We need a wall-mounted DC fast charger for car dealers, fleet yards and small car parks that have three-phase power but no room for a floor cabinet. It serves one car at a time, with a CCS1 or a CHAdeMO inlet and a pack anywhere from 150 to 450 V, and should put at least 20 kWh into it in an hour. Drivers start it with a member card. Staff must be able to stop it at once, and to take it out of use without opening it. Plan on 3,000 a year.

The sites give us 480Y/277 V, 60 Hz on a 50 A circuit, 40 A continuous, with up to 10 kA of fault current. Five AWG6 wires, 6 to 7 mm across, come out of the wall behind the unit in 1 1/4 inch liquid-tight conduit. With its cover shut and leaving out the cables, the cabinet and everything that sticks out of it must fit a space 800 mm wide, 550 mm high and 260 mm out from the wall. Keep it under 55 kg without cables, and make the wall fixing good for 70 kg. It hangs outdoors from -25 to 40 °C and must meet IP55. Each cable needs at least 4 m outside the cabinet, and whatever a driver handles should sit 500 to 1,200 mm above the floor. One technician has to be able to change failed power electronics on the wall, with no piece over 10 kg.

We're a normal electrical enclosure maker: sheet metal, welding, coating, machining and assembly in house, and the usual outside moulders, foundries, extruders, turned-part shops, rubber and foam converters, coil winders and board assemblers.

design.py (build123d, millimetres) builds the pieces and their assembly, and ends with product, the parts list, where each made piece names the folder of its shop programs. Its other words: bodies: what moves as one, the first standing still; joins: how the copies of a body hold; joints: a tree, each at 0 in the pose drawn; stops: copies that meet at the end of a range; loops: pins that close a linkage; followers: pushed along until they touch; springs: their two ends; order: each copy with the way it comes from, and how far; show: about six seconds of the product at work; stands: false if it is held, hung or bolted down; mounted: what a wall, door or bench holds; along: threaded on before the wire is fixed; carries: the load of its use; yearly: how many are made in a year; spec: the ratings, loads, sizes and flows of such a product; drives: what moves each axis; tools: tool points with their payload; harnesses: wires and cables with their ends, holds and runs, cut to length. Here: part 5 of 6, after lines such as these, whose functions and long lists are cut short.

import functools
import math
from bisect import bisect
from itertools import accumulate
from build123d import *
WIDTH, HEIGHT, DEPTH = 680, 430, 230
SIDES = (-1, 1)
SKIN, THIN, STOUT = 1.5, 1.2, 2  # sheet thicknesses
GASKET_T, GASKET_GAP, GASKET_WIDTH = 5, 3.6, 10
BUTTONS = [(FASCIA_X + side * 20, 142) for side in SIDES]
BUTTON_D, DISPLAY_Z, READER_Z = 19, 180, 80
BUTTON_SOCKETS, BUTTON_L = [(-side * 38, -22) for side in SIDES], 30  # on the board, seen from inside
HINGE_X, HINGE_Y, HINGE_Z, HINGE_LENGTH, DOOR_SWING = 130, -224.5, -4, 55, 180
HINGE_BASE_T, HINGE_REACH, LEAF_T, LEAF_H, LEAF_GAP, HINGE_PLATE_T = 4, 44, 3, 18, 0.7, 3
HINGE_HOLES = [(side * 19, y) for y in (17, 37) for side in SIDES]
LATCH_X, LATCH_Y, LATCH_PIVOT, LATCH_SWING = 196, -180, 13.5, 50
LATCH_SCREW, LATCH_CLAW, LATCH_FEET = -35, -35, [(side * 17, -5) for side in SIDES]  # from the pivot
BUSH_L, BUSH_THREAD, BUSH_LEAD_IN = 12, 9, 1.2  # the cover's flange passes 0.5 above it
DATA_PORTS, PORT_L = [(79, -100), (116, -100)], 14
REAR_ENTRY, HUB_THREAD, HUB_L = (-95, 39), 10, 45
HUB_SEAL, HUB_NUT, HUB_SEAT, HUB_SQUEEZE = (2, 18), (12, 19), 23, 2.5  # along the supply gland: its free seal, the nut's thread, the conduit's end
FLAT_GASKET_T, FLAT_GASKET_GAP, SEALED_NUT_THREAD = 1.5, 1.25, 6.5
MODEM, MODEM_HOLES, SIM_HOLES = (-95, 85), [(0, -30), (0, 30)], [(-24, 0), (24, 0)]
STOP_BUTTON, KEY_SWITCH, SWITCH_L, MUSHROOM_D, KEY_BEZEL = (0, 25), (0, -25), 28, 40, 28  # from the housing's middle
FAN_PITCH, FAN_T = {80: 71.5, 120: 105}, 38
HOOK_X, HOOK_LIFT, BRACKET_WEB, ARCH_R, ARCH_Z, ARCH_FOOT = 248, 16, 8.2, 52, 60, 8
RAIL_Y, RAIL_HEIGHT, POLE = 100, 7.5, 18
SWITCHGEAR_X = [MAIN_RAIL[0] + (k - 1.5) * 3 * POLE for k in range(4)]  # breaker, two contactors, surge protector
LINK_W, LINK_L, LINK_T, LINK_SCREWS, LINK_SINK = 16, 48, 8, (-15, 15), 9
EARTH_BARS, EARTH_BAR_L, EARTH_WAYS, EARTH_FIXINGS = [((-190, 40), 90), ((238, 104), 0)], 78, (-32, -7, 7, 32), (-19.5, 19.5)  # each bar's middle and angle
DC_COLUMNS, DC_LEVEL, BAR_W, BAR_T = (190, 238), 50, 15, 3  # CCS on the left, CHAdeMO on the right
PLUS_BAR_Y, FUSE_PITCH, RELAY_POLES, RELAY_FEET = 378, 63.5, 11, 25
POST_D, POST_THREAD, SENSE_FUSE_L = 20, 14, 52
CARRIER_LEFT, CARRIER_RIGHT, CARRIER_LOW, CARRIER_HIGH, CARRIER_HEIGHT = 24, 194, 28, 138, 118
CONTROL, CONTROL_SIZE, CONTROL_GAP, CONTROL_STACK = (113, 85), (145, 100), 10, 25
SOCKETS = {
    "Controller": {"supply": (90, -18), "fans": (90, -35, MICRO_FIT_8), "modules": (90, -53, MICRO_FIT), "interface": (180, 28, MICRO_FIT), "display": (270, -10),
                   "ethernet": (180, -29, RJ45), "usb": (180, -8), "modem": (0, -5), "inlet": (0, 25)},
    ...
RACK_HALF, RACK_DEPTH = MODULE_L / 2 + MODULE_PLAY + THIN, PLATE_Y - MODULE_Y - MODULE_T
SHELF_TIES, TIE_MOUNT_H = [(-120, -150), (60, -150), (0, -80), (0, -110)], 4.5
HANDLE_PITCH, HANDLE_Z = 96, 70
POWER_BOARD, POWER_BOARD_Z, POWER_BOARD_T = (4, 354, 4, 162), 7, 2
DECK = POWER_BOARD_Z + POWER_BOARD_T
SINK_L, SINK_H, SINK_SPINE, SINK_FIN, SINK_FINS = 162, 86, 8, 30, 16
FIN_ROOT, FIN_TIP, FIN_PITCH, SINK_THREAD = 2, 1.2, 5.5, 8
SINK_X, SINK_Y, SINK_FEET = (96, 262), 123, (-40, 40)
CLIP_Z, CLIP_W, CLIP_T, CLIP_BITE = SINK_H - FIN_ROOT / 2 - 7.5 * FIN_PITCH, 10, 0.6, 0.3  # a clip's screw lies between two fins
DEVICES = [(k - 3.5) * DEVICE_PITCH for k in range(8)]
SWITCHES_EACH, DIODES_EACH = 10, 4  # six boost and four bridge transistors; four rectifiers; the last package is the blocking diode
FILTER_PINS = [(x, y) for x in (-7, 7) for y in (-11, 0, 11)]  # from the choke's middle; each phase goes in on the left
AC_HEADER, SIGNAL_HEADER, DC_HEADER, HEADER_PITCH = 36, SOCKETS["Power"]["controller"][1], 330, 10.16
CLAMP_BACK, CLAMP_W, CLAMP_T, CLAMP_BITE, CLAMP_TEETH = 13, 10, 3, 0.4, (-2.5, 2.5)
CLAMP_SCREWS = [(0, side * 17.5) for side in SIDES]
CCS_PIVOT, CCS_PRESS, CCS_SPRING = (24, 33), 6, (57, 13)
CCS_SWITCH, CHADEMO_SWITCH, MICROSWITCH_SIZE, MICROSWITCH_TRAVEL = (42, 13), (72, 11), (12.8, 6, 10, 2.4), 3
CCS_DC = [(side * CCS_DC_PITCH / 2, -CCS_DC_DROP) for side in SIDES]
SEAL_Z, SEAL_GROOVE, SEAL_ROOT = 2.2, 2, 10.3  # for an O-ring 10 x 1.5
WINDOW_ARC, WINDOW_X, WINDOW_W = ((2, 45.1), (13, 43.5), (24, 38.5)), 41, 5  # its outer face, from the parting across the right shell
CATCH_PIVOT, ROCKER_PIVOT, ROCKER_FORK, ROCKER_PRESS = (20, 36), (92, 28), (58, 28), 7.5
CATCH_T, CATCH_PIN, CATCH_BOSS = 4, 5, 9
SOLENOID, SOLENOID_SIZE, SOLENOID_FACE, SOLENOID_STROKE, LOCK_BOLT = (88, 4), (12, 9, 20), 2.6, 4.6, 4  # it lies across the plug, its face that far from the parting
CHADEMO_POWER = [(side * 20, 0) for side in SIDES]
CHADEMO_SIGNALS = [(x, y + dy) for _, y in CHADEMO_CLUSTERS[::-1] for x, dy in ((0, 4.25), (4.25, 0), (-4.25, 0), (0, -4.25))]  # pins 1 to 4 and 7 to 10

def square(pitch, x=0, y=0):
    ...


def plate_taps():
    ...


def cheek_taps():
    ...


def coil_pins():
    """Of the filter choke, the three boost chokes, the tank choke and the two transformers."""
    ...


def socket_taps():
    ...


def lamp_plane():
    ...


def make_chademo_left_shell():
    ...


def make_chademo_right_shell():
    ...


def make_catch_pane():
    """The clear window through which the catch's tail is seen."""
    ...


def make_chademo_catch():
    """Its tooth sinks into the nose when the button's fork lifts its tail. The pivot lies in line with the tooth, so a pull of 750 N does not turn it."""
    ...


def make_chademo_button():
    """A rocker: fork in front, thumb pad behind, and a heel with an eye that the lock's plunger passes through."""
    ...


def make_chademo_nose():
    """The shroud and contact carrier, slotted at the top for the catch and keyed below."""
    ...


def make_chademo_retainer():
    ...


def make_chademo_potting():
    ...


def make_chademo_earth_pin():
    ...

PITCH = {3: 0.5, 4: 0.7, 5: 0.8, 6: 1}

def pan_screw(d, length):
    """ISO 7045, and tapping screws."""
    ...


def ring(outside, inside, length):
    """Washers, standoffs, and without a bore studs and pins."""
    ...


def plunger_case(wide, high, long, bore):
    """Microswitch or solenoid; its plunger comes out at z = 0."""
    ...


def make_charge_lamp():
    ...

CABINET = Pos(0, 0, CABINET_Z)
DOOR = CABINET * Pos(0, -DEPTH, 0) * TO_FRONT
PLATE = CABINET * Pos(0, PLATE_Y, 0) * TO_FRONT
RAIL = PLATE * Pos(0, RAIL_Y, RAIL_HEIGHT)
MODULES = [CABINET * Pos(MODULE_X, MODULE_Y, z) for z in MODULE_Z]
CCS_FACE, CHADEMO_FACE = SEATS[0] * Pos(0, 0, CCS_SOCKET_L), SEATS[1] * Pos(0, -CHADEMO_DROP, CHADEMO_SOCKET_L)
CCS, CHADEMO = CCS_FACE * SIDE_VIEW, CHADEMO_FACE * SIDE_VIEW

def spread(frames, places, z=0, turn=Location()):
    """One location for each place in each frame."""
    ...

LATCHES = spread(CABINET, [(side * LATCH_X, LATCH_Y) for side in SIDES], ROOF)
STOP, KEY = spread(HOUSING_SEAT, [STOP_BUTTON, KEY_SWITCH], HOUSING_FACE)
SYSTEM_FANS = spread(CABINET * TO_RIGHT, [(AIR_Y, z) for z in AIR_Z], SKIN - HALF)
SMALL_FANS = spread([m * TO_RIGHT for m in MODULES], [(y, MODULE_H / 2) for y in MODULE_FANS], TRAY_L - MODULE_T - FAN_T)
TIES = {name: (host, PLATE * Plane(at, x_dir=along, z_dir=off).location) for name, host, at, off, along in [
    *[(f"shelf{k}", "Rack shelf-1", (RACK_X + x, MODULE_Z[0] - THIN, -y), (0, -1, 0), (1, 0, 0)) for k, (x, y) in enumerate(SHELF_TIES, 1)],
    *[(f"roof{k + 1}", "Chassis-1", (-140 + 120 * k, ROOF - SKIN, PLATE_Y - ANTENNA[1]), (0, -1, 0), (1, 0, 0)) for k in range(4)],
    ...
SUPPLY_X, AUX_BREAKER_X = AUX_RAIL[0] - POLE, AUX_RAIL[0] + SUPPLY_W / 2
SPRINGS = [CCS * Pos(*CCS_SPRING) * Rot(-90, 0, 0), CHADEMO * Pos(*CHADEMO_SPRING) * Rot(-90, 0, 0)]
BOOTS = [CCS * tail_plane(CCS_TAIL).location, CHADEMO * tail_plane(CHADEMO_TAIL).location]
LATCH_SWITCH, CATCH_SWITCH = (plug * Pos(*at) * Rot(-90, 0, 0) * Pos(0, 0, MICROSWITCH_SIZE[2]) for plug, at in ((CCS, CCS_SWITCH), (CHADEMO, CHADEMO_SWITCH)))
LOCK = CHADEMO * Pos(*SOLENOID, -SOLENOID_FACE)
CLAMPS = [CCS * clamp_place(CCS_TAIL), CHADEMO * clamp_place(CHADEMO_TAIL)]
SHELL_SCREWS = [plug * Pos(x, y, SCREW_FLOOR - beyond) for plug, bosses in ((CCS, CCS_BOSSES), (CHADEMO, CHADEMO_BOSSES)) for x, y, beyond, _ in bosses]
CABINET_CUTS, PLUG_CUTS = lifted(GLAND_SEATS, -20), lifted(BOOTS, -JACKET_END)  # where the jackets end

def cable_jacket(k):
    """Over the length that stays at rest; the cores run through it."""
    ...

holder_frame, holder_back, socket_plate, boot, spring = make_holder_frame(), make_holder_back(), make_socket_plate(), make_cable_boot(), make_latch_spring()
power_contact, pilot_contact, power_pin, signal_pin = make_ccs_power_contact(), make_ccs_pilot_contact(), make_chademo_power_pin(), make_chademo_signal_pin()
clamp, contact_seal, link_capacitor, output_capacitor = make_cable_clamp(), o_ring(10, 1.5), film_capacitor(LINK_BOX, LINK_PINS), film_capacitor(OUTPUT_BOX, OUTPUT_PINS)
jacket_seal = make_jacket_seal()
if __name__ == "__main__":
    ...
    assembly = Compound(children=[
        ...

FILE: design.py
        LATCH_SWITCH * Pos(0, 0, -5) * ring(2.4, 0, 9),  # Latch switch plunger-1
        CHADEMO * make_chademo_left_shell(),  # CHAdeMO left shell-1
        CHADEMO * make_chademo_right_shell(),  # CHAdeMO right shell-1
        CHADEMO_FACE * make_chademo_nose(),  # CHAdeMO nose-1
        CHADEMO_FACE * make_chademo_retainer(),  # CHAdeMO retainer-1
        *[place * contact_seal for place in spread(CCS_FACE, CCS_DC, SEAL_Z) + spread(CHADEMO_FACE, CHADEMO_POWER, SEAL_Z)],  # Contact seal
        *[place * power_pin for place in spread(CHADEMO_FACE, CHADEMO_POWER)],  # CHAdeMO power pin
        CHADEMO_FACE * Pos(*CHADEMO_SIGNALS[0]) * make_chademo_earth_pin(),  # CHAdeMO earth pin-1
        *[place * signal_pin for place in spread(CHADEMO_FACE, CHADEMO_SIGNALS[1:])],  # CHAdeMO signal pin
        CHADEMO_FACE * make_chademo_potting(),  # CHAdeMO potting-1
        CHADEMO * make_chademo_catch(),  # CHAdeMO catch-1
        CHADEMO * make_chademo_button(),  # CHAdeMO button-1
        LOCK * plunger_case(*SOLENOID_SIZE, LOCK_BOLT),  # Lock solenoid-1
        LOCK * Pos(0, 0, 2 - SOLENOID_SIZE[2]) * ring(LOCK_BOLT, 0, SOLENOID_SIZE[2] - 2),  # Lock plunger-1
        CATCH_SWITCH * plunger_case(*MICROSWITCH_SIZE),  # Catch switch-1
        CATCH_SWITCH * Pos(0, 0, -5 - MICROSWITCH_TRAVEL) * ring(2.4, 0, 9),  # Catch switch plunger-1
        CHADEMO * lamp_plane().location * make_charge_lamp(),  # Charge lamp-1
        CHADEMO_FACE * Pos(0, 0, WINDOW_X) * make_catch_pane(),  # Catch pane-1
        *[place * ring(3, 0, 20) for place in spread(CCS, [CCS_PIVOT], -10.2) + spread(CHADEMO, [ROCKER_PIVOT], -10.2)],  # Pivot pin
        CHADEMO * Pos(*CATCH_PIVOT, -10.2) * ring(CATCH_PIN, 0, 20),  # Catch pin-1
        *[place * spring for place in SPRINGS],  # Latch spring
        *[place * boot for place in BOOTS],  # Cable boot
        *[place * jacket_seal for place in PLUG_CUTS],  # Jacket seal
        cable_jacket(0),  # CCS cable-1
        cable_jacket(1),  # CHAdeMO cable-1
        *[place * clamp for place in CLAMPS],  # Cable clamp
        *[place * pan_screw(2.9, 13) for place in spread(CLAMPS, CLAMP_SCREWS, CLAMP_T)],  # Clamp screw
        *[place * pan_screw(2.9, 9.5) for place in SHELL_SCREWS],  # Shell screw
    ])


# ======== The product

UP, DOWN, LEFT, RIGHT, FORE, AFT = [0, 0, 1], [0, 0, -1], [-1, 0, 0], [1, 0, 0], [0, -1, 0], [0, 1, 0]


def point(frame, x=0, y=0, z=0):
    return [round(v, 3) for v in (frame * Pos(x, y, z)).position]


def way(frame, x=0, y=0, z=1):
    return [round(v, 6) for v in ((frame * Pos(x, y, z)).position - frame.position).normalized()]


def some(name, count, batch=0):
    """The names of so many copies; batch 1 is the next so many."""
    return [f"{name}-{batch * count + k + 1}" for k in range(count)]


def mount(name):
    return f"Tie mount-{list(TIES).index(name) + 1}"


def mounts(kind):
    return [mount(name) for name in TIES if name.startswith(kind)]


def put(copies, source=None, travel=20):
    copies = [copies] if isinstance(copies, str) else copies
    return {"put": copies, "from": source, "travel": travel} if source else {"put": copies}


def wound(copy, how="wound"):
    return {"put": [copy], "in_place": how}


def group(name, *steps):
    return {"group": name, "steps": list(steps)}


def threads(d, z0, z1, places=((0, 0),), pitch=None, male=False):
    return [{"male": male, "d": d, "pitch": pitch or PITCH[d], "from": [x, y, z0], "to": [x, y, z1]} for x, y in places]


def joined(copies, other, how):
    return [[copy, other, how] for copy in copies]


def buy(name, finish, grams, **more):
    return {"bought": name, "finish": finish, "grams": grams, **more}


UNPLUG, PLUG_IN = way(CCS_FACE), way(CCS_FACE, z=-1)
SILVER, GREY, DARK, BLACK, BLUE = "#c6cacf paint", "#8f969a paint", "#34383a paint", "#2b2e30 plastic", "#45aed6 plastic"
GALVANISED, STAINLESS = "galvanised steel DX51D", "stainless steel 304"

MADE = {
    "Chassis": ("steel DC01", GREY), "Wall bracket": ("mild steel S235", GREY), "Hook": ("steel DC01", GREY), "Front cover": ("steel DC01", SILVER),
    "Hinge rail": ("mild steel S235", SILVER), "Top rail": ("steel DC01", SILVER), "Cover stile": ("steel DC01", SILVER), "Hinge plate": ("mild steel S235", GREY),
    "Inlet wall": ("steel DC01", GREY), "Outlet wall": ("steel DC01", GREY),
    "Fan shroud": (GALVANISED, "zinc steel"), "Shroud gasket": ("foam", "black foam"), "Module wiper": ("felt", "grey felt"), "Air guide": ("PC V0", "black plastic"), "Sink seal": ("foam", "black foam"),
    "Inlet cover": ("steel DC01", GREY), "Outlet cover": ("steel DC01", GREY), "Fascia": ("PC", "#15181a plastic"), "Cover gasket": ("foam", "black foam"),
    "Filter frame": (GALVANISED, "zinc steel"), "Filter mat": ("foam", "black foam"), "SIM cover": (GALVANISED, "zinc steel"),
    "SIM gasket": ("rubber EPDM", "black rubber"), "Switch housing": ("PC V0", BLACK), "Housing gasket": ("rubber EPDM", "black rubber"),
    "Mounting plate": (GALVANISED, "zinc steel"), "Rack cheek": (GALVANISED, "zinc steel"), "Rack shelf": (GALVANISED, "zinc steel"), "Board carrier": (GALVANISED, "zinc steel"),
    "Terminal base": ("PBT-GF30 V0", BLACK), "Terminal link": ("brass C360", "tin"), "Terminal lid": ("PC V0", "clear"), "Earth bar": ("brass C360", "tin"),
    "Plus bar": ("copper ETP", "tin"), "Minus bar": ("copper ETP", "tin"), "Return bar": ("copper ETP", "tin"),
    "Display board": ("FR4", "green"), "Interface board": ("FR4", "green"), "Controller board": ("FR4", "green"), "Power board": ("FR4", "green"),
    "Module tray": (GALVANISED, "zinc steel"), "Module hood": (GALVANISED, "zinc steel"), "Heat sink": ("aluminium 6063-T6", "aluminium"), "Thermal pad": ("silicone", "grey rubber"),
    "Tray liner": ("PC V0", "black plastic"), "Sink liner": ("PC V0", "black plastic"),
    "Choke foot": ("PBT-GF30 V0", BLACK), "Boost core": ("powder core iron", "dark grey"), "Filter core": ("ceramic ferrite MnZn", "dark grey"),
    "Boost winding": ("copper winding", "copper"), "Filter winding": ("copper winding", "copper"), "Filter top winding": ("copper winding", "copper"), "Phase separator": ("PBT-GF30 V0", BLACK),
    "Tank core": ("ceramic ferrite MnZn", "dark grey"), "Gap spacer": ("G10 laminate", "green"), "Tank winding": ("copper winding", "copper"),
    "Transformer core": ("ceramic ferrite MnZn", "dark grey"), "Transformer bobbin": ("PBT-GF30 V0", BLACK), "Winding wrap": ("insulation winding", "yellow"),
    "Primary winding": ("copper winding", "copper"), "Winding barrier": ("insulation winding", "yellow"), "Secondary winding": ("copper winding", "copper"),
    "Holder frame": ("steel DC01", DARK), "Holder back": ("steel DC01", DARK), "Socket plate": ("steel DC01", DARK),
    "CCS socket": ("PA6-GF30", BLACK), "CHAdeMO socket": ("PA6-GF30", BLACK),
    "CCS left shell": ("PC V0", "#3a3e42 plastic"), "CCS right shell": ("PC V0", "#3a3e42 plastic"), "CCS nose": ("PBT-GF30 V0", BLACK), "CCS latch": ("PA6-GF30", "#565b60 plastic"),
    "CCS power contact": ("copper CuCr1Zr", "silver"), "CCS earth contact": ("brass C360", "silver"), "CCS pilot contact": ("brass C360", "silver"),
    "CHAdeMO left shell": ("PC V0", BLUE), "CHAdeMO right shell": ("PC V0", BLUE), "CHAdeMO nose": ("PBT-GF30 V0", BLACK),
    "CHAdeMO catch": (STAINLESS, STAINLESS), "CHAdeMO button": ("PA6-GF30", "#565b60 plastic"), "Catch pane": ("PC V0", "clear"),
    "CHAdeMO power pin": ("copper CuCr1Zr", "silver"), "CHAdeMO earth pin": ("brass C360", "silver"), "CHAdeMO signal pin": ("brass C360", "silver"),
    "CCS potting": ("cast polyurethane", "black plastic"), "CHAdeMO potting": ("cast polyurethane", "black plastic"),
    "CCS retainer": ("PBT-GF30 V0", BLACK), "CHAdeMO retainer": ("PBT-GF30 V0", BLACK), "Cable clamp": ("PA6-GF30", BLACK),
    "Cable boot": ("rubber EPDM", "#33373a rubber"), "Latch spring": (STAINLESS, STAINLESS),
}
TAPPED = {
    "Hinge plate": threads(4, HINGE_PLATE_T, 0, HINGE_HOLES),
    "Mounting plate": threads(4, 0, -STOUT, plate_taps()),
    "Rack cheek": threads(4, RACK_DEPTH, RACK_DEPTH - STOUT, cheek_taps()),
    "Socket plate": threads(4, 0, -STOUT, socket_taps()),
    "Terminal link": threads(6, LINK_T, 0, [(0, y) for y in LINK_SCREWS]),
    "Earth bar": threads(6, LINK_T, 0, [(0, y) for y in EARTH_WAYS]),
    "Heat sink": threads(3, 0, SINK_THREAD, [(x, SINK_SPINE / 2) for x in SINK_FEET])
    + [{"male": False, "d": 3, "pitch": PITCH[3], "from": [x, 0, CLIP_Z], "to": [x, SINK_SPINE, CLIP_Z]} for x in DEVICES],
}
STANDARD = {
    "ISO4017 M8x50": ["Anchor bolt"], "ISO7089 M8": ["Anchor washer"], "ISO4017 M6x12": ["Post bolt", "Pole bolt"], "ISO4017 M6x16": ["Bar bolt"],
    "ISO7045 M6x8": ["Ledge screw", "Terminal screw"], "ISO7045 M5x8": ["Plate screw"], "ISO7045 M4x16": ["Terminal base screw"],
    "ISO7045 M4x8": ["Interlock screw", "Earth bar screw", "Relay screw", "Security screw"],
    "ISO7045 M5x20": ["Comb screw"], "ISO7045 M4x6": ["Rack screw", "Rail screw", "Carrier screw", "Module screw"],
    "ISO7045 M3x8": ["Modem screw", "Sink screw", "Device screw", "Guide screw"], "ISO7045 M3x6": ["Display screw", "Controller screw", "Power board screw"], "ISO7045 M3x4": ["Hood screw"],
    "ISO7380 M4x10": ["Hinge screw", "Housing screw"], "ISO7380 M4x8": ["Latch screw", "System fan screw", "Shroud screw", "Module fan screw", "Handle screw", "Socket screw"], "ISO7380 M4x6": ["Filter screw"],
    "TAPPING 3.5x11": ["Link screw"], "TAPPING 3.5x9.5": ["Lid screw"], "TAPPING 2.9x9.5": ["Shell screw"], "TAPPING 2.9x13": ["Clamp screw"], "ORING 10x1.5": ["Contact seal"],
    "ISO4032 M6": ["Earth nut"], "ISO4032 M4": ["Cover earth nut"], "ISO7089 M6": ["Terminal washer", "Earth washer"], "ISO7089 M4": ["Cover earth washer"],
    "CLINCH M6": ["Ledge nut", "Return bar nut", "Plus bar nut"], "CLINCH M4": ["Housing nut", "Filter nut"], "CLINCH M3": ["Hood nut"],
    "STANDOFF M5x8": ["Plate standoff"], "STANDOFF M3x10": ["Display standoff", "Carrier standoff"], "STANDOFF M3x7": ["Power board standoff"],
    "STUD M6x16": ["Earth stud"], "STUD M4x10": ["Cover earth stud"], "ISO2338 3x20": ["Pivot pin"], "ISO2338 5x20": ["Catch pin"], "MAGNET 10x3": ["Interlock magnet"],
}
OUTDOOR = ["Anchor bolt", "Anchor washer", "Ledge screw", "Security screw", "Hinge screw", "Latch screw", "Socket screw", "Filter screw", "System fan screw", "Modem screw",
           "Shell screw", "Clamp screw", "Pivot pin", "Catch pin", "Housing screw", "Earth stud", "Earth washer", "Earth nut"]
HINGE, LATCH = "weld-on stainless friction hinge 55 mm, 6 N m, stop at 180 degrees", "stainless draw latch, two claws"
BUTTON, STOP_UNIT, KEY_UNIT = "lit push button switch 19 mm, IP67, LED 5 V 15 mA, with leads", "emergency stop switch 22 mm, 2 NC, turn to release, IP65, with leads", "key switch 22 mm, IP65, 24 V 3 A, with leads"
BIG_FAN, SMALL_FAN = "axial fan 120 x 38, brushless motor 24 V 24 W, IP55, with M4 inserts", "axial fan 80 x 38, brushless motor 24 V 24 W, with M4 inserts"
MAIN_BREAKER, AUX_BREAKER = "circuit breaker 3-pole C 50 A, 480Y/277 V, 10 kA", "circuit breaker 2-pole C 6 A, 277 V, 10 kA"
MICROSWITCH, SOLENOID_UNIT = "sealed microswitch 12 V 0.1 A with 150 and 330 ohm resistors", "potted push solenoid 12 V 2 W with return spring, IP67, with leads"
CATCH_SWITCH_UNIT = "sealed microswitch 12 V 2 A, with leads"
COMB_TAPS = threads(5, 36, 24, [(k * POLE, -36) for k in (-1, 0, 1)])
BOUGHT = {
    "Hinge base": buy(HINGE, STAINLESS, 95, material=STAINLESS), "Hinge leaf": buy(HINGE, STAINLESS, 38, material=STAINLESS),
    "Latch base": buy(LATCH, STAINLESS, 38, material=STAINLESS), "Latch lever": buy(LATCH, STAINLESS, 25, material=STAINLESS),
    "Security bush": buy("weld stud with internal thread M4, 7.1 x 12, ISO 13918 IT", GREY, 3, material="mild steel S235", threads=threads(4, BUSH_L, BUSH_L - BUSH_THREAD)),
    **{name: buy("closed-end clinch nut M4", STAINLESS, 1.5, material=STAINLESS, threads=threads(4, -0.9, SEALED_NUT_THREAD)) for name in ("Latch nut", "Side cover nut")},
    "Thumb screw": buy("sealable thumb screw M4x8", STAINLESS, 8, material=STAINLESS, threads=threads(4, 0, -8, male=True)),
    "Conical washer": buy("conical spring washer for M6, 12 x 1.6", "zinc steel", 1, material="spring steel"),
    "Button body": buy(BUTTON, STAINLESS, 18, threads=threads(BUTTON_D, 0, -BUTTON_L, pitch=1, male=True)),
    "Orange button": buy(BUTTON, "#ece2cc plastic", 2), "Blue button": buy(BUTTON, "#cddcf2 plastic", 2),
    "Button nut": buy("panel nut M19x1", "nickel", 3, threads=threads(BUTTON_D, 0, 3, pitch=1)),
    "Stop switch": buy(STOP_UNIT, "yellow plastic", 30, threads=threads(22, 0, -SWITCH_L, pitch=1, male=True)), "Stop mushroom": buy(STOP_UNIT, "red plastic", 12),
    "Key switch": buy(KEY_UNIT, "chrome", 40, threads=threads(22, 0, -SWITCH_L, pitch=1, male=True)), "Key barrel": buy(KEY_UNIT, "nickel", 20),
    "Switch nut": buy("panel nut M22x1", BLACK, 2, threads=threads(22, 0, 4, pitch=1)),
    "Display": buy("OLED display module 2.7 inch, 128 x 64, 3.3 V 1 W", "black plastic", 22), "Card reader": buy("RFID reader module ISO/IEC 14443, 5 V 0.5 W", "#1d4f91 plastic", 12),
    "Tie mount": buy("self-adhesive cable tie mount 19 x 19", "white plastic", 1, material="PA6"),
    "Board rest": buy("self-adhesive board support 8 x 5.5", "white plastic", 0.3, material="PA6"),
    "Grommet": buy("grommet for a 16 mm hole, bore 8", "black rubber", 2, material="rubber EPDM"),
    "System fan case": buy(BIG_FAN, "black plastic", 250, threads=threads(4, 0, 7, square(FAN_PITCH[120])) + threads(4, FAN_T, FAN_T - 7, square(FAN_PITCH[120]))),
    "System fan rotor": buy(BIG_FAN, "black plastic", 110),
    "Module fan case": buy(SMALL_FAN, "black plastic", 130, threads=threads(4, FAN_T, FAN_T - 7, square(FAN_PITCH[80]))), "Module fan rotor": buy(SMALL_FAN, "black plastic", 55),
    "Cable gland": buy("cable gland M40x1.5, polyamide, IP68", BLACK, 75, material="PA6", threads=threads(40, 0, -12, pitch=1.5, male=True)),
    "Gland nut": buy("gland lock nut M40x1.5", BLACK, 8, material="PA6", threads=threads(40, 0, 7, pitch=1.5)),
    "Entry cap": buy("blanking plug M50x1.5, IP68", BLACK, 22, material="PA6", threads=threads(50, 0, -HUB_THREAD, pitch=1.5, male=True)),
    "Supply gland": buy("conduit gland M50x1.5 with strain relief and sealing washer, polyamide, IP68", BLACK, 35, material="PA6",
                        threads=threads(50, 0, -HUB_THREAD, pitch=1.5, male=True) + threads(50, HUB_NUT[0] - 3, HUB_NUT[1], pitch=1.5, male=True)),
    "Conduit adapter": buy("pressure cap of an M50 conduit gland, for liquid-tight conduit, polyamide", BLACK, 35, material="PA6", threads=threads(50, HUB_NUT[0], HUB_NUT[1] + 2, pitch=1.5)),
    "Supply seal": buy("multiple sealing insert for an M50 gland, five wires of 6 to 7", "black rubber", 23, material="rubber EPDM"),
    "Supply conduit": buy("liquid-tight flexible conduit, trade size 1 1/4", "grey plastic", 28, material="PVC"),  # its end; it goes on in the wall
    "Entry nut": buy("gland lock nut M50x1.5", BLACK, 10, material="PA6", threads=threads(50, 0, 7, pitch=1.5)),
    "Ethernet port": buy("RJ45 feed-through M25 with screw cap, IP67", BLACK, 28, threads=threads(25, 0, -PORT_L, pitch=1.5, male=True)),
    "USB port": buy("USB-A feed-through M25 with screw cap, IP67", BLACK, 28, threads=threads(25, 0, -PORT_L, pitch=1.5, male=True)),
    "Port nut": buy("gland lock nut M25x1.5", BLACK, 3, material="PA6", threads=threads(25, 0, 5, pitch=1.5)),
    "Antenna": buy("cellular puck antenna 48 mm, M12 stud, with lead", BLACK, 45, threads=threads(12, 0, -12, pitch=1, male=True)),
    "Antenna nut": buy("panel nut M12x1", "nickel", 4, threads=threads(12, 0, 4, pitch=1)),
    "Modem": buy("cellular modem, USB, 5 V 3 W", "aluminium", 90, threads=threads(3, 0, -8, MODEM_HOLES + SIM_HOLES)),
    "Interlock switch": buy("magnetic door interlock switch 24 V 2 A, with leads", "red plastic", 10),
    "Main rail": buy("DIN rail 35 x 7.5 x 230, slotted", "zinc steel", 78, material=GALVANISED), "Auxiliary rail": buy("DIN rail 35 x 7.5 x 90, slotted", "zinc steel", 31, material=GALVANISED),
    "Main breaker": buy(MAIN_BREAKER, "light grey plastic", 360, threads=COMB_TAPS), "Main breaker handle": buy(MAIN_BREAKER, "black plastic", 8),
    "Auxiliary breaker": buy(AUX_BREAKER, "light grey plastic", 230), "Auxiliary breaker handle": buy(AUX_BREAKER, "black plastic", 5),
    "Input contactor": buy("modular contactor 3-pole 63 A 480 V, coil 24 V 4 W, with mirror contact", "light grey plastic", 380, threads=COMB_TAPS),
    "Surge protector": buy("surge protector type 2, 3-pole 320 V 20 kA, with signal contact", "light grey plastic", 320, threads=COMB_TAPS),
    "Comb busbar": buy("insulated comb busbar 3-phase, 12 pins, 16 mm2, 80 A", "light grey plastic", 110),
    "Auxiliary supply": buy("DIN rail power supply 90-305 V in, 24 V 240 W, class II", "grey plastic", 600), "End clamp": buy("DIN rail end clamp", "grey plastic", 9),
    "DC relay": buy("sealed DC contactor 100 A 750 V, coil 24 V 6 W, with mirror contact", "black plastic", 190,
                    threads=threads(6, DC_LEVEL, DC_LEVEL - 12, [(0, side * RELAY_POLES) for side in SIDES])),
    "DC fuse": buy("semiconductor fuse 100 A 500 V DC, BS 88-4 tags", "white", 50), "Shunt": buy("current shunt 100 A 50 mV", "copper", 22),
    "Sense fuse": buy("fused busbar voltage tap M6, 1 A 1000 V DC 30 kA", "grey plastic", 20, threads=threads(6, 0, -7, male=True)),
    "Insulating post": buy("standoff insulator 50 high, BMC, with two brass inserts M6", "#9c2f25 plastic", 45,
                           threads=threads(6, 0, POST_THREAD) + threads(6, DC_LEVEL, DC_LEVEL - POST_THREAD)),
    "Carrier pillar": buy("hexagon spacer M4 x 118, male-female", "zinc steel", 48, threads=threads(4, 0, -6, male=True) + threads(4, CARRIER_HEIGHT, CARRIER_HEIGHT - 8)),
    "Board spacer": buy("hexagon spacer M3 x 25, male-female", "nickel", 5, threads=threads(3, 0, -6, male=True) + threads(3, CONTROL_STACK, CONTROL_STACK - 8)),
    "Module handle": buy("bow handle, 96 centres, M4", "black plastic", 28, threads=threads(4, 0, 9, [(side * HANDLE_PITCH / 2, 0) for side in SIDES])),
    "Transistor": buy("SiC MOSFET 1200 V 40 milliohm, gate 0/18 V 39 nC, TO-247, loss 28 W", "black plastic", 6), "Diode": buy("SiC diode 1200 V 40 A, TO-247, loss 26 W", "black plastic", 6),
    "Blocking diode": buy("silicon rectifier diode 1200 V 80 A, 0.9 V at 33 A, TO-247, loss 30 W", "black plastic", 6),
    "Device clip": buy("screw-on spring clip for TO-247, 50 N", STAINLESS, 2, material="spring steel", flexible=True),
    "Coil pin": buy("knurled solder pin 2 x 12, tinned copper", "tin", 0.3, material="copper ETP"),
    "Link capacitor": buy("polypropylene film capacitor 30 uF 1100 V, 20 A rms, 42 x 35 x 50", "#1c2747 plastic", 85),
    "Output capacitor": buy("polypropylene film capacitor 12 uF 800 V, 12 A rms, 22 x 31.5 x 37", "#1c2747 plastic", 32),
    "AC header": buy("push-in board terminal 4-pole, pitch 10.16, 1000 V 57 A", "green plastic", 45),
    "DC header": buy("push-in board terminal 2-pole, pitch 10.16, 1000 V 57 A", "green plastic", 24),
    "CCS cable": buy("charging cable 2 x AWG4 + 10 + 4 x 0.75 mm2, 1000 V, 5 m", "#1c1c1e rubber", 1000, material="rubber CR"),  # the jacket's mass, as the cores count with the wiring
    "CHAdeMO cable": buy("charging cable 2 x AWG4 + 7 x 0.75 mm2 + screened twisted pair 2 x 0.5 mm2, 1000 V, 5 m", "#1c1c1e rubber", 970, material="rubber CR"),
    "Jacket seal": buy("heat-shrink cable breakout for a jacket of 24, filled with hot-melt, IP67", "black rubber", 4, material="rubber EPDM"),
    "Plug thermistor": buy("NTC thermistor 10 k in a 5 x 10 sleeve", "black plastic", 1), "Inlet sensor": buy("NTC thermistor 10 k, potted 5 x 6 x 16, with leads", "black plastic", 1),
    "Latch switch": buy(MICROSWITCH, "black plastic", 2), "Latch switch plunger": buy(MICROSWITCH, "red plastic", 0.1),
    "Catch switch": buy(CATCH_SWITCH_UNIT, "black plastic", 2), "Catch switch plunger": buy(CATCH_SWITCH_UNIT, "red plastic", 0.1),
    **{f"{kind} crown": buy(f"silvered crown contact spring for a pin of {pin}", "silver", grams, material="beryllium copper", flexible=True)
       for kind, pin, grams in (("Power", 8, 0.4), ("Earth", 2.8, 0.1), ("Pilot", 1.5, 0.05))},
    "Lock solenoid": buy(SOLENOID_UNIT, "zinc steel", 14), "Lock plunger": buy(SOLENOID_UNIT, "nickel", 1.8), "Charge lamp": buy("potted LED indicator 6 mm, red, 12 V 0.2 W, IP67, with leads", "#c8324b plastic", 2),
}


def sectors(m):
    """The windings of a module's common-mode choke, by phase."""
    return [f"Filter winding-{2 * m + 1}", f"Filter top winding-{m + 1}", f"Filter winding-{2 * m + 2}"]


def coil_ends(m):
    """Each winding of a module, with what carries it and its pins."""
    pins, feet = some("Coil pin", len(coil_pins()), m), some("Choke foot", 5, m)
    mains, rest = pins[:len(FILTER_PINS)], pins[len(FILTER_PINS):]
    coils = [*zip(feet[1:], some("Boost winding", 3, m) + some("Tank winding", 1, m)),
             *[(f"Transformer bobbin-{k}", f"{kind} winding-{k}") for k in (2 * m + 1, 2 * m + 2) for kind in ("Primary", "Secondary")]]
    return [(feet[0], winding, mains[k::3]) for k, winding in enumerate(sectors(m))] + [(*coil, rest[2 * k:2 * k + 2]) for k, coil in enumerate(coils)]


LAYERS = ("Primary winding", "Winding barrier", "Secondary winding", "Winding wrap")
CROWNS = [(f"{kind.title()} crown-{k + 1}", f"CCS {kind} contact-{k + 1}") for kind, count in (("power", 2), ("earth", 1), ("pilot", 2)) for k in range(count)]
JOINS = [
    *joined(["Inlet wall-1", "Outlet wall-1"], "Chassis-1", "weld"),  # TIG, dressed flush at the gasket's face
    *joined(some("Hinge leaf", 2), "Hinge rail-1", "weld"),  # TIG fillets
    *[[stile, rail, "weld"] for stile in some("Cover stile", 2) for rail in ("Hinge rail-1", "Top rail-1")],  # TIG butts, dressed flush under the gasket
    *joined(["Hinge rail-1", "Top rail-1", *some("Cover stile", 2)], "Front cover-1", "weld"),  # spot welds through sealer, with a flat electrode on the face
    *joined([*some("Hook", 4), *some("Hinge plate", 2)], "Chassis-1", "weld"),  # spot welds, as is the next line
    *[[shelf, cheek, "weld"] for shelf in some("Rack shelf", 2) for cheek in some("Rack cheek", 2)],
    *joined(some("Security bush", 2), "Chassis-1", "weld"),  # stud welds
    *[[f"{name}-{k}", f"Holder frame-{k}", "weld"] for name in ("Holder back", "Socket plate") for k in (1, 2)],  # TIG stitches inside the cheeks
    *joined(some("Ledge nut", 2) + some("Latch nut", 4) + some("Side cover nut", 4) + some("Plate standoff", 6) + some("Earth stud", 2),
            "Chassis-1", "press"),
    *joined(some("Filter nut", 4) + some("Housing nut", 4), "Outlet wall-1", "press"), *joined(some("Filter nut", 4, 1), "Inlet wall-1", "press"),
    *joined(some("Display standoff", 6), "Front cover-1", "press"), ["Cover earth stud-1", "Hinge rail-1", "press"],
    *joined(["Fascia-1", "Interlock magnet-1"], "Front cover-1", "glue"), *joined(["Hinge rail-1", "Top rail-1", *some("Cover stile", 2)], "Cover gasket-1", "glue"),
    *[[mount(name), host, "glue"] for name, (host, _) in TIES.items()], ["Inlet sensor-1", "Inlet wall-1", "glue"],
    *joined(["Display-1", "Card reader-1"], "Display board-1", "solder"),
    *joined(some("Carrier standoff", 4), "Board carrier-1", "press"), ["Return bar nut-1", "Return bar-1", "press"], ["Plus bar nut-1", "Plus bar-1", "press"],
    ["SIM gasket-1", "Inlet wall-1", "glue"], ["Housing gasket-1", "Outlet wall-1", "glue"], *[[f"Thermal pad-{k + 1}", f"Heat sink-{k + 1}", "glue"] for k in range(4)],  # self-adhesive, as is the next line
    ["Shroud gasket-1", "Fan shroud-1", "glue"], *joined(some("Module wiper", 2), "Rack cheek-1", "glue"), *[[f"Sink seal-{k // 2 + 1}", f"Heat sink-{k + 1}", "glue"] for k in range(4)],
    *joined(some("End clamp", 2), "Main rail-1", "clamp"), *joined(some("End clamp", 2, 1), "Auxiliary rail-1", "clamp"),

    *[join for m in (0, 1) for join in (
        *joined(some("Hood nut", 4, m) + some("Power board standoff", 8, m), f"Module tray-{m + 1}", "press"), [f"Tray liner-{m + 1}", f"Module tray-{m + 1}", "glue"],
        [f"Board rest-{m + 1}", f"Tray liner-{m + 1}", "glue"],
        *joined(some("Choke foot", 5, m) + some("Transformer bobbin", 2, m), f"Power board-{m + 1}", "glue"),
        *joined(some("Link capacitor", 2, m) + some("Output capacitor", 2, m) + some("Transistor", SWITCHES_EACH, m) + some("Diode", DIODES_EACH, m)
                + [f"{name}-{m + 1}" for name in ("Blocking diode", "AC header", "DC header")], f"Power board-{m + 1}", "solder"),
        *[[coil, foot, "glue"] for coil, foot in zip(some("Boost winding", 3, m) + some("Tank winding", 1, m), some("Choke foot", 5, m)[1:])],
        *joined(some("Filter winding", 2, m), f"Choke foot-{5 * m + 1}", "glue"), *joined([*sectors(m), f"Phase separator-{m + 1}"], f"Filter core-{m + 1}", "glue"),
        *[[spacer, some("Tank core", 4, m)[k - i], "glue"] for k, spacer in enumerate(some("Gap spacer", 4, m)) for i in (0, 1)],
        *joined(some("Tank core", 4, m), f"Tank winding-{m + 1}", "glue"))],
    *[[f"Boost winding-{k + 1}", f"Boost core-{k + 1}", "glue"] for k in range(6)],  # varnish, as below
    *[[f"{outer}-{k + 1}", f"{inner}-{k + 1}", "glue"] for k in range(4) for inner, outer in zip(("Transformer bobbin", *LAYERS), LAYERS)],
    *[[core, f"Transformer bobbin-{k + 1}", "glue"] for k in range(4) for core in some("Transformer core", 2, k)],
    *[[*some("Transformer core", 2, k), "glue"] for k in range(4)],
    *[join for m in (0, 1) for former, winding, pins in coil_ends(m) for pin in pins
      for join in ([pin, former, "press"], [pin, winding, "solder"], [pin, f"Power board-{m + 1}", "solder"])],
    ["CCS cable-1", "Cable gland-1", "press"], ["CHAdeMO cable-1", "Cable gland-2", "press"],  # the cap nut presses the seal onto the jacket
    ["Supply seal-1", "Supply gland-1", "press"], ["Supply conduit-1", "Conduit adapter-1", "press"],
    ["Plug thermistor-1", "CCS nose-1", "glue"], ["Latch switch-1", "CCS right shell-1", "glue"],
    *[[crown, socket, "press"] for crown, socket in CROWNS],
    *[[f"{plug} {name}-1", f"{plug} retainer-1", "glue"] for plug in ("CCS", "CHAdeMO") for name in ("nose", "potting")],  # the retainer is bedded in the potting's resin
    *joined(["Lock solenoid-1", "Catch switch-1", "Charge lamp-1", "Catch pane-1"], "CHAdeMO right shell-1", "glue"),
]

FANS = [(f"{kind.lower()} fan {k + 1}", f"{kind} fan case-{k + 1}", f"{kind} fan rotor-{k + 1}", place, torque, rpm)
        for kind, places, torque, rpm in (("System", SYSTEM_FANS, 0.04, 4400), ("Module", SMALL_FANS, 0.02, 9000)) for k, place in enumerate(places)]
BODIES = {
    "frame": ["Chassis-1"],
    "cover": ["Front cover-1", "Hinge rail-1", "Top rail-1", *some("Cover stile", 2),
              "Fascia-1", "Cover gasket-1", "Display board-1", "Display-1", "Card reader-1", "Cover earth stud-1", "Cover earth washer-1", "Cover earth nut-1",
              "Interlock magnet-1", *mounts("cover"), *some("Button body", 2), *some("Button nut", 2), *some("Display standoff", 6), *some("Display screw", 6), *some("Hinge leaf", 2)],
    **{f"latch {k}": [f"Latch lever-{k}"] for k in (1, 2)}, **{f"security screw {k}": [f"Security screw-{k}"] for k in (1, 2)},
    "orange button": ["Orange button-1"], "blue button": ["Blue button-1"], "stop button": ["Stop mushroom-1"], "key": ["Key barrel-1"],
    "main breaker": ["Main breaker handle-1"], "auxiliary breaker": ["Auxiliary breaker handle-1"],
    **{name: [rotor] for name, _, rotor, *_ in FANS},
    "ccs plug": ["CCS left shell-1", "CCS right shell-1", "CCS nose-1", *some("CCS power contact", 2), *some("CCS pilot contact", 2), "CCS earth contact-1", "Plug thermistor-1",
                 "Latch switch-1", "Pivot pin-1", "Latch spring-1", "Cable boot-1", "Jacket seal-1", *some("Shell screw", 5),
                 "CCS retainer-1", "CCS potting-1", *[crown for crown, _ in CROWNS], *some("Contact seal", 2), "Cable clamp-1", *some("Clamp screw", 2)],
    "ccs latch": ["CCS latch-1"], "latch switch": ["Latch switch plunger-1"],
    "chademo plug": ["CHAdeMO left shell-1", "CHAdeMO right shell-1", "CHAdeMO nose-1", *some("CHAdeMO power pin", 2), *some("CHAdeMO signal pin", 7), "Lock solenoid-1",
                     "CHAdeMO earth pin-1", "Catch switch-1", "Charge lamp-1", "Catch pane-1", "Pivot pin-2", "Catch pin-1", "Latch spring-2", "Cable boot-2", "Jacket seal-2", *some("Shell screw", 5, 1),
                     "CHAdeMO retainer-1", "CHAdeMO potting-1", *some("Contact seal", 2, 1), "Cable clamp-2", *some("Clamp screw", 2, 1)],
    "chademo button": ["CHAdeMO button-1"], "chademo catch": ["CHAdeMO catch-1"], "chademo lock": ["Lock plunger-1"], "catch switch": ["Catch switch plunger-1"],
}


def joint(name, kind, on, at, axis, span=None, **more):
    return {"name": name, "type": kind, "on": on, "moves": name, "at": at, "axis": axis, **({"range": [0, span]} if span else {}), **more}


UNSCREWED, PLUG_TRAVEL, STOP_TRAVEL, CATCH_SWING = 13 * 360, 60, 4, 6.8
UNLATCHED = {f"{name} {k}": value for name, value in (("security screw", UNSCREWED), ("latch", LATCH_SWING)) for k in (1, 2)}
JOINTS = [
    *[joint(f"latch {k + 1}", "hinge", "frame", point(place, z=LATCH_PIVOT), LEFT, LATCH_SWING, holds_by="hand")
      for k, place in enumerate(LATCHES)],
    *[joint(f"security screw {k + 1}", "screw", "frame", point(place, 0, LATCH_SCREW, LATCH_PIVOT), UP, UNSCREWED, pitch=PITCH[4], comes_out=True)
      for k, place in enumerate(LATCHES)],
    joint("cover", "hinge", "frame", point(CABINET, 0, HINGE_Y, HINGE_Z), RIGHT, DOOR_SWING, after=UNLATCHED, holds_by=["Hinge leaf-1", "Hinge base-1"]),
    *[joint(name, "slide", "cover", point(DOOR, *place), AFT, 2) for name, place in zip(("orange button", "blue button"), BUTTONS)],
    joint("stop button", "slide", "frame", point(STOP), RIGHT, STOP_TRAVEL, holds_by=["Stop mushroom-1", "Stop switch-1"]),
    joint("key", "hinge", "frame", point(KEY), RIGHT, 90, holds_by=["Key barrel-1", "Key switch-1"]),
    joint("main breaker", "hinge", "frame", point(RAIL, SWITCHGEAR_X[0], 0, 63), RIGHT, 60, holds_by=["Main breaker handle-1", "Main breaker-1"]),
    joint("auxiliary breaker", "hinge", "frame", point(RAIL, AUX_BREAKER_X, 0, 63), RIGHT, 60, holds_by=["Auxiliary breaker handle-1", "Auxiliary breaker-1"]),
    *[joint(name, "hinge", "frame", point(place, z=FAN_T / 2), RIGHT) for name, _, _, place, *_ in FANS],
    joint("ccs plug", "slide", "frame", point(CCS_FACE), UNPLUG, PLUG_TRAVEL, comes_out=True, after={"ccs latch": CCS_PRESS}, holds_by=["CCS latch-1", "CCS socket-1"]),
    joint("ccs latch", "hinge", "ccs plug", point(CCS, *CCS_PIVOT), RIGHT, CCS_PRESS),
    joint("latch switch", "slide", "ccs plug", point(LATCH_SWITCH), way(LATCH_SWITCH, z=-1), MICROSWITCH_TRAVEL),
    joint("chademo plug", "slide", "frame", point(CHADEMO_FACE), UNPLUG, PLUG_TRAVEL, comes_out=True, after={"chademo button": ROCKER_PRESS},
          holds_by=["CHAdeMO catch-1", "CHAdeMO socket-1"]),
    joint("chademo button", "hinge", "chademo plug", point(CHADEMO, *ROCKER_PIVOT), RIGHT, ROCKER_PRESS),
    joint("chademo catch", "hinge", "chademo plug", point(CHADEMO, *CATCH_PIVOT), LEFT, CATCH_SWING),
    joint("chademo lock", "slide", "chademo plug", point(LOCK), way(LOCK), SOLENOID_STROKE),
    joint("catch switch", "slide", "chademo plug", point(CATCH_SWITCH), way(CATCH_SWITCH), MICROSWITCH_TRAVEL),
]


def module_steps(m):
    """Magnetics, sinks, board and case of one power module, each built aside."""
    n = m + 1
    rings = [("Boost", 3 * m + k) for k in (1, 2, 3)]
    pair = (2 * m + 1, 2 * m + 2)
    devices = some("Transistor", SWITCHES_EACH, m) + some("Diode", DIODES_EACH, m) + [f"Blocking diode-{n}"]
    clips, screws = (some(f"Device {name}", len(devices), m) for name in ("clip", "screw"))
    chokes = [("Filter", n), *rings, ("Tank", n)]

    def pins(former):
        return [pin for carrier, _, ends in coil_ends(m) if carrier == former for pin in ends]

    return [
        group(f"Filter ring {n}", put(f"Filter core-{n}"), put(f"Phase separator-{n}", RIGHT, 30), *map(wound, sectors(m))),
        *[group(f"{kind} ring {k}", put(f"{kind} core-{k}"), wound(f"{kind} winding-{k}")) for kind, k in rings],
        group(f"Tank ring {n}", put(f"Gap spacer-{4 * m + 1}"), put(f"Tank core-{4 * m + 1}", FORE, 30),
              *[put(f"{name}-{4 * m + k}", FORE, 30) for k in (2, 3, 4) for name in ("Gap spacer", "Tank core")], wound(f"Tank winding-{n}")),
        *[group(f"{kind} choke {k}", put(foot), put(pins(foot), DOWN), put(f"@{kind} ring {k}", UP)) for (kind, k), foot in zip(chokes, some("Choke foot", 5, m))],
        *[group(f"transformer {k}", put(f"Transformer bobbin-{k}"), put(pins(f"Transformer bobbin-{k}"), DOWN),
                *[wound(f"{layer}-{k}") for layer in LAYERS],
                put(f"Transformer core-{2 * k - 1}", RIGHT, 30), put(f"Transformer core-{2 * k}", LEFT, 30)) for k in pair],
        *[group(f"sink {k}", put(f"Heat sink-{k}"), put(f"Thermal pad-{k}", FORE), *[put(row[8 * i:8 * i + 8], FORE) for row in (devices, clips, screws)]) for i, k in enumerate(pair)],
        group(f"power board {n}", put(f"Power board-{n}"), put(f"Sink liner-{n}", UP), *[put(f"@sink {k}", UP) for k in pair], put(some("Sink screw", 4, m), DOWN),
              put(some("Link capacitor", 2, m) + some("Output capacitor", 2, m) + [f"{kind} header-{n}" for kind in ("AC", "DC")], UP, 90),
              *[put(f"@{kind} choke {k}", UP, 90) for kind, k in chokes], *[put(f"@transformer {k}", UP, 90) for k in pair],
              put(f"Air guide-{n}", UP, 110), put(some("Guide screw", 2, m), RIGHT), put(f"Sink seal-{n}", UP)),
        group(f"hood {n}", put(f"Module hood-{n}"), put(f"Module handle-{n}", FORE), put(some("Handle screw", 2, m), AFT)),
        group(f"module {n}", put(f"Module tray-{n}"), put(some("Hood nut", 2, 2 * m), AFT), put(some("Hood nut", 2, 2 * m + 1), FORE), put(some("Power board standoff", 8, m), DOWN),
              put(f"Tray liner-{n}", UP, 110), put(f"Board rest-{n}", UP, 110), put(f"@power board {n}", UP, 110), put(some("Power board screw", 8, m), UP, 110),
              *[put([f"Module fan case-{k}", f"Module fan rotor-{k}"], UP, 110) for k in pair], put(some("Module fan screw", 8, m), RIGHT),
              put(f"@hood {n}", UP, 110), put(some("Hood screw", 2, 2 * m), FORE), put(some("Hood screw", 2, 2 * m + 1), AFT)),
    ]


def inside(copies, source, travel, *shift):
    """Brought in through the open front, past its flange, then set in its place from that side."""
    return {"put": [copies] if isinstance(copies, str) else copies, "path": [[v * travel for v in source], *shift, [0, -DEPTH, 0]]}


ORDER = [
    *module_steps(0), *module_steps(1),
    group("rack", put("Rack cheek-1"), put(some("Rack shelf", 2), RIGHT, 30), put("Rack cheek-2", RIGHT, 30), put(some("Module wiper", 2), RIGHT), put(mounts("shelf"), DOWN)),
    group("carrier", put("Board carrier-1"), put(some("Carrier standoff", 4) + mounts("carrier"), AFT)),
    *[group(f"{name.lower()} bar", put(f"{name} bar-1"), put(f"{name} bar nut-1", AFT)) for name in ("Return", "Plus")],
    group("plate", put("Mounting plate-1"),
          put(["Main rail-1", "Auxiliary rail-1", mount("plate")], FORE), put(some("Rail screw", 5), FORE),
          *[put(copies, RIGHT, 310) for copies in ("End clamp-1", ["Main breaker-1", "Main breaker handle-1"], "Input contactor-1", "Input contactor-2", "Surge protector-1", "End clamp-2")],
          *[put(copies, LEFT, 100) for copies in ("End clamp-4", ["Auxiliary breaker-1", "Auxiliary breaker handle-1"], "Auxiliary supply-1", "End clamp-3")],
          put("Comb busbar-1", DOWN, 50), put(some("Comb screw", 12), FORE, 110),
          put("Terminal base-1", FORE, 110), put(some("Terminal base screw", 2), FORE, 110), put(some("Terminal link", 4) + some("Earth bar", 2), FORE, 110),
          put(some("Link screw", 4) + some("Earth bar screw", 4) + some("Terminal washer", 16), FORE, 110), put(some("Terminal screw", 16), FORE, 110),
          put(some("Insulating post", 4) + some("DC relay", 4), FORE, 110), put(some("Post bolt", 4), AFT), put(some("Relay screw", 8), FORE, 110),
          put([*some("DC fuse", 2), "Minus bar-1"], FORE, 60), put("@return bar", FORE, 60), put("@plus bar", FORE, 60), put(["Sense fuse-1", "Shunt-1"], FORE, 60),
          put(some("Conical washer", 13), FORE, 60), put(some("Bar bolt", 4) + some("Pole bolt", 9), FORE, 70),
          put("@rack", FORE, 110), put(some("Rack screw", 4), FORE, 180), put("Interlock switch-1", FORE), put("Interlock screw-1", FORE, 30)),
    group("display", put("Display board-1"), put(["Display-1", "Card reader-1"], FORE)),
    group("cover frame", put("Hinge rail-1"), put("Cover earth stud-1", FORE), put(some("Cover stile", 2), AFT), put("Top rail-1", AFT)),
    group("cover", put("Front cover-1"), put("@cover frame", AFT, 30), *[put([f"Hinge leaf-{k}", f"Hinge base-{k}"], AFT, 30) for k in (1, 2)],
          put(some("Display standoff", 6), FORE), put("Fascia-1", FORE), put(["Cover gasket-1", "Interlock magnet-1", "Cover earth washer-1", *mounts("cover")], AFT, 40),
          put(["Button body-1", "Orange button-1"], FORE, 40), put(["Button body-2", "Blue button-1"], FORE, 40), put([*some("Button nut", 2), "Cover earth nut-1"], AFT, 40),
          put("@display", AFT, 40), put(some("Display screw", 6), AFT, 30)),
    group("switches", put("Switch housing-1"), put(["Stop switch-1", "Stop mushroom-1"], LEFT, 40), put("Switch nut-1", RIGHT, 80),
          put(["Key switch-1", "Key barrel-1"], LEFT, 60), put("Switch nut-2", RIGHT, 80)),
    group("cabinet", put("Chassis-1"), put("Inlet wall-1", RIGHT, 30), put("Outlet wall-1", LEFT, 30), put(some("Hook", 4), AFT), put(some("Security bush", 2), UP),
          inside(some("Hinge plate", 2), UP, 40),
          inside(some("Ledge nut", 2) + ["Earth stud-1"], UP, 40), inside(some("Latch nut", 4), DOWN, 40), put("Earth stud-2", DOWN),
          *[inside(f"Side cover nut-{k + 1}", (UP, DOWN)[k // 2], 40, [-30 * SIDES[k % 2], 0, 0]) for k in range(4)],
          inside(some("Filter nut", 4), RIGHT, 40), inside(some("Housing nut", 4), RIGHT, 40, [0, 0, 30]),
          inside(some("Filter nut", 4, 1), LEFT, 40), put(some("Plate standoff", 6), AFT),
          put("Earth washer-1", DOWN), put("Earth nut-1", DOWN), inside("Earth washer-2", UP, 40), inside("Earth nut-2", UP, 40),
          put([*some("Cable gland", 2), "Entry cap-1", "Ethernet port-1", "USB port-1"], DOWN), inside([*some("Gland nut", 2), *some("Port nut", 2)], UP, 40),
          inside("Entry nut-1", UP, 40, [20, 0, 0]), put("Supply gland-1", AFT), inside("Entry nut-2", FORE, 20, [0, 0, 40]),
          put(["Grommet-1", "Housing gasket-1"], LEFT), put("@switches", LEFT, 30), put(some("Housing screw", 4), LEFT, 80),
          *[inside([f"System fan case-{k}", f"System fan rotor-{k}"], DOWN, 25, [70, 0, 0]) for k in (2, 1)], put(some("System fan screw", 8), LEFT),
          put("Antenna-1", UP), inside(["Antenna nut-1", *mounts("roof")], DOWN, 40), inside([mount("sill"), *mounts("floor")], UP, 40),
          inside([*mounts("inlet"), "Inlet sensor-1"], LEFT, 40), inside(mounts("outlet"), RIGHT, 40),
          inside("Fan shroud-1", RIGHT, 20, [0, 0, -25]), inside(some("Shroud screw", 4), RIGHT, 20, [0, 0, -25]), inside("Shroud gasket-1", RIGHT, 20),
          inside("@plate", RIGHT, GASKET_T - GASKET_GAP + 0.2), put(some("Plate screw", 6), FORE, DEPTH),
          inside("Modem-1", LEFT, 25), put("SIM gasket-1", RIGHT), put("SIM cover-1", RIGHT), put(some("Modem screw", 4), RIGHT),
          put("Carrier pillar-1", FORE, DEPTH), put("@carrier", FORE, DEPTH), put(some("Carrier screw", 3), FORE, DEPTH),
          put("Interface board-1", FORE, 80), put(some("Board spacer", 4), FORE, 80), put("Controller board-1", FORE, 50), put(some("Controller screw", 4), FORE, 50),
          put("@module 1", FORE, 200), put("@module 2", FORE, 200), put(some("Module screw", 8), FORE, 40),
          put("Filter mat-1", LEFT), put("Filter frame-1", LEFT), put(some("Filter screw", 4), LEFT),
          put("Filter mat-2", RIGHT), put("Filter frame-2", RIGHT), put(some("Filter screw", 4, 1), RIGHT),
          put("Outlet cover-1", LEFT, 100), put("Inlet cover-1", RIGHT, 90), put(some("Thumb screw", 2), DOWN), put(some("Thumb screw", 2, 1), UP),
          put("Supply seal-1", AFT, HUB_L), put("Conduit adapter-1", AFT), put("Supply conduit-1", AFT, HUB_L),  # on site
          put("Terminal lid-1", FORE, 180), put(some("Lid screw", 2), FORE, 180),  # with the cover open
          put("@cover", FORE, 50), put(some("Hinge screw", 8), DOWN),
          *[put([f"Latch base-{k}", f"Latch lever-{k}"], UP) for k in (1, 2)], put(some("Latch screw", 4) + some("Security screw", 2), UP, 30)),
    *[group(f"socket {k}", put(socket), put(crown, PLUG_IN)) for k, (crown, socket) in enumerate(CROWNS, 1)],
    *[group(f"power contact {k}", put(copy), put(f"Contact seal-{k}", PLUG_IN, 40)) for k, copy in enumerate(["@socket 1", "@socket 2", *some("CHAdeMO power pin", 2)], 1)],
    # The cores are led through boot, seal and retainer and crimped in the open; the contacts are drawn back, and the nose goes over them.
    group("ccs lead", put("CCS retainer-1"), wound("CCS cable-1", "threaded"), put(["Cable boot-1", "Jacket seal-1"], way(BOOTS[0], z=-1), 50),
          *[put(copy, PLUG_IN, 45) for copy in ("@power contact 1", "@power contact 2", "@socket 3", "@socket 4", "@socket 5", "Plug thermistor-1", "CCS nose-1")],
          wound("CCS potting-1", "poured")),
    group("ccs latch", put("CCS latch-1"), put("Latch spring-1", way(SPRINGS[0], z=-1))),
    group("ccs plug", put("CCS right shell-1"), put("@ccs lead", LEFT, 50), put("Pivot pin-1", LEFT, 50),
          put(["Latch switch-1", "Latch switch plunger-1"], LEFT, 50), put("Cable clamp-1", LEFT, 50), put(some("Clamp screw", 2), LEFT, 50),
          put("@ccs latch", LEFT, 50), put("CCS left shell-1", LEFT, 50), put(some("Shell screw", 5), LEFT, 50)),
    group("chademo lead", put("CHAdeMO retainer-1"), wound("CHAdeMO cable-1", "threaded"), put(["Cable boot-2", "Jacket seal-2"], way(BOOTS[1], z=-1), 50),
          *[put(copies, PLUG_IN, 45) for copies in ("@power contact 3", "@power contact 4", ["CHAdeMO earth pin-1", *some("CHAdeMO signal pin", 7)], "CHAdeMO nose-1")],
          wound("CHAdeMO potting-1", "poured"), put("CHAdeMO catch-1", way(SPRINGS[1]))),
    group("chademo button", put("CHAdeMO button-1"), put("Latch spring-2", way(SPRINGS[1], z=-1))),
    group("chademo plug", put("CHAdeMO right shell-1"), put("Catch pane-1", way(SPRINGS[1])), put("@chademo lead", LEFT, 50),
          put(["Pivot pin-2", "Catch pin-1", "Charge lamp-1"], LEFT, 60),
          put(["Catch switch-1", "Catch switch plunger-1"], LEFT, 50), put(["Lock solenoid-1", "Lock plunger-1"], LEFT, 50),
          put("Cable clamp-2", LEFT, 50), put(some("Clamp screw", 2, 1), LEFT, 50),
          put("@chademo button", LEFT, 50), put("CHAdeMO left shell-1", LEFT, 50), put(some("Shell screw", 5, 1), LEFT, 50)),
    *[group(f"holder {k}", put(f"Holder frame-{k}"), put(f"Holder back-{k}", AFT, 110), put(f"Socket plate-{k}", UNPLUG, 60)) for k in (1, 2)],
    put("Wall bracket-1"), put("@holder 1", FORE), put("@holder 2", FORE), put(some("Anchor washer", 8), FORE, 130), put(some("Anchor bolt", 8), FORE, 180),
    put(["CCS socket-1", "CHAdeMO socket-1"], UNPLUG, 60), put(some("Socket screw", 8), UNPLUG, 60),
    {"put": ["@cabinet"], "path": [[0, 0, HOOK_LIFT], [0, -80, 0]]}, put(some("Ledge screw", 2), DOWN),
    put("@ccs plug", UNPLUG, PLUG_TRAVEL), put("@chademo plug", UNPLUG, PLUG_TRAVEL),
]

# Supplies
#   480Y/277 V 40 A: from the wall through the rear entry, terminal block, 50 A breaker, comb; from it the surge protector and, through a contactor each, the two modules (16 A each).
#   277 V 1 A: terminals L3 and N, 6 A breaker, auxiliary supply.
#   24 V 10 A: auxiliary supply to the controller board, which fuses it for the system fans, each module and the interface board, and makes 5 V for display and modem.
#   50 to 500 V DC 65 A: modules, plus bar, fuse, plus relay, cable, plug; back by the minus relay, minus bar, shunt and return bar.
#   Earth: site to the left earth bar; from it by wire to the chassis' stud (modules, cover) and to the right earth bar (both cables, surge protector).
# Loads and inputs
#   Fans: 24 V, speed signal and tachometer, from their power board or from the controller board.
#   Contactor and relay coils: low-side drivers of the interface board; key switch, stop switch and interlock lie in series with their 24 V.
#   Shunt, output voltage (fused at the bar), the mirror contacts of contactors and DC relays, and the surge protector's contact: inputs of the interface board.
#   Pilot, proximity switch and thermistor: cores of the CCS cable. CAN, start signals, lamp, and the lock solenoid in series with the catch switch: cores of the CHAdeMO cable.
#   Buttons, display and card reader: display board, by a cable across the hinge. Modules and interface (CAN), inlet sensor, modem, Ethernet and USB: controller board.


def end(on, by, frame, at, out, **more):
    return {"on": on, "by": by, "at": point(frame, *at), "out": way(frame, *out), **more}


def lug(on, frame, out, size=6):
    """A ring lug under the washer that stands at that frame."""
    return end(on, f"ring M{size}", frame, (0, 0, 0), (*out, 0), row=way(frame))


def poles(on, x, side, pitch=POLE, z=20):
    """Ferrules in the upper (1) or lower (-1) terminals of a device on a rail."""
    return end(on, "ferrule", RAIL, (x, side * 42, z), (0, side, 0), row=RIGHT, pitch=pitch)


def header_poles(kind, m, x):
    return end(f"{kind} header-{m + 1}", "ferrule", MODULES[m], (x, POWER_BOARD[2], DECK + 10), FORE, row=RIGHT, pitch=HEADER_PITCH)


def led(frame, *points):
    return [point(frame, *p) for p in points]


def tie(name, bundle):
    frame = TIES[name][1]
    return {"tie": mount(name), "at": point(frame, z=TIE_MOUNT_H + bundle / 2), "along": way(frame, 1, 0, 0)}


def breakout(at, along):
    return {"at": point(PLATE, *at), "along": way(PLATE, *along)}


def socket(board, name, copy=1, **more):
    """An edge socket by its name; a number counts the upright ones that follow them."""
    edge = list(SOCKETS[board])
    return {"board": f"{board} board-{copy}", "ref": f"J{edge.index(name) + 1 if name in edge else len(edge) + name}", **more}


def dressed(first, points, last, frame=PLATE):
    return {"via": [first, 0, *led(frame, *points), last], "dressed": True}


def lead(name, after, first, points, last, wires, frame=PLATE):
    """Wires (net, size, amps) that run side by side from one end to another."""
    return {"name": name, "after": after, "ends": {"a": first, "b": last}, "runs": [dressed("a", points, "b", frame)],
            "wires": [[net, f"a.{k + 1}", f"b.{k + 1}", size, amps] for k, (net, size, amps) in enumerate(wires)]}


def tied(harness, bundle, *legs):
    """A lead whose way is lists of points with a tie between each two."""
    stops = ["a", *legs[1::2], "b"]
    return {**harness, "holds": {name: tie(name, bundle) for name in stops[1:-1]}, "runs": [dressed(*run) for run in zip(stops, legs[::2], stops[1:])]}
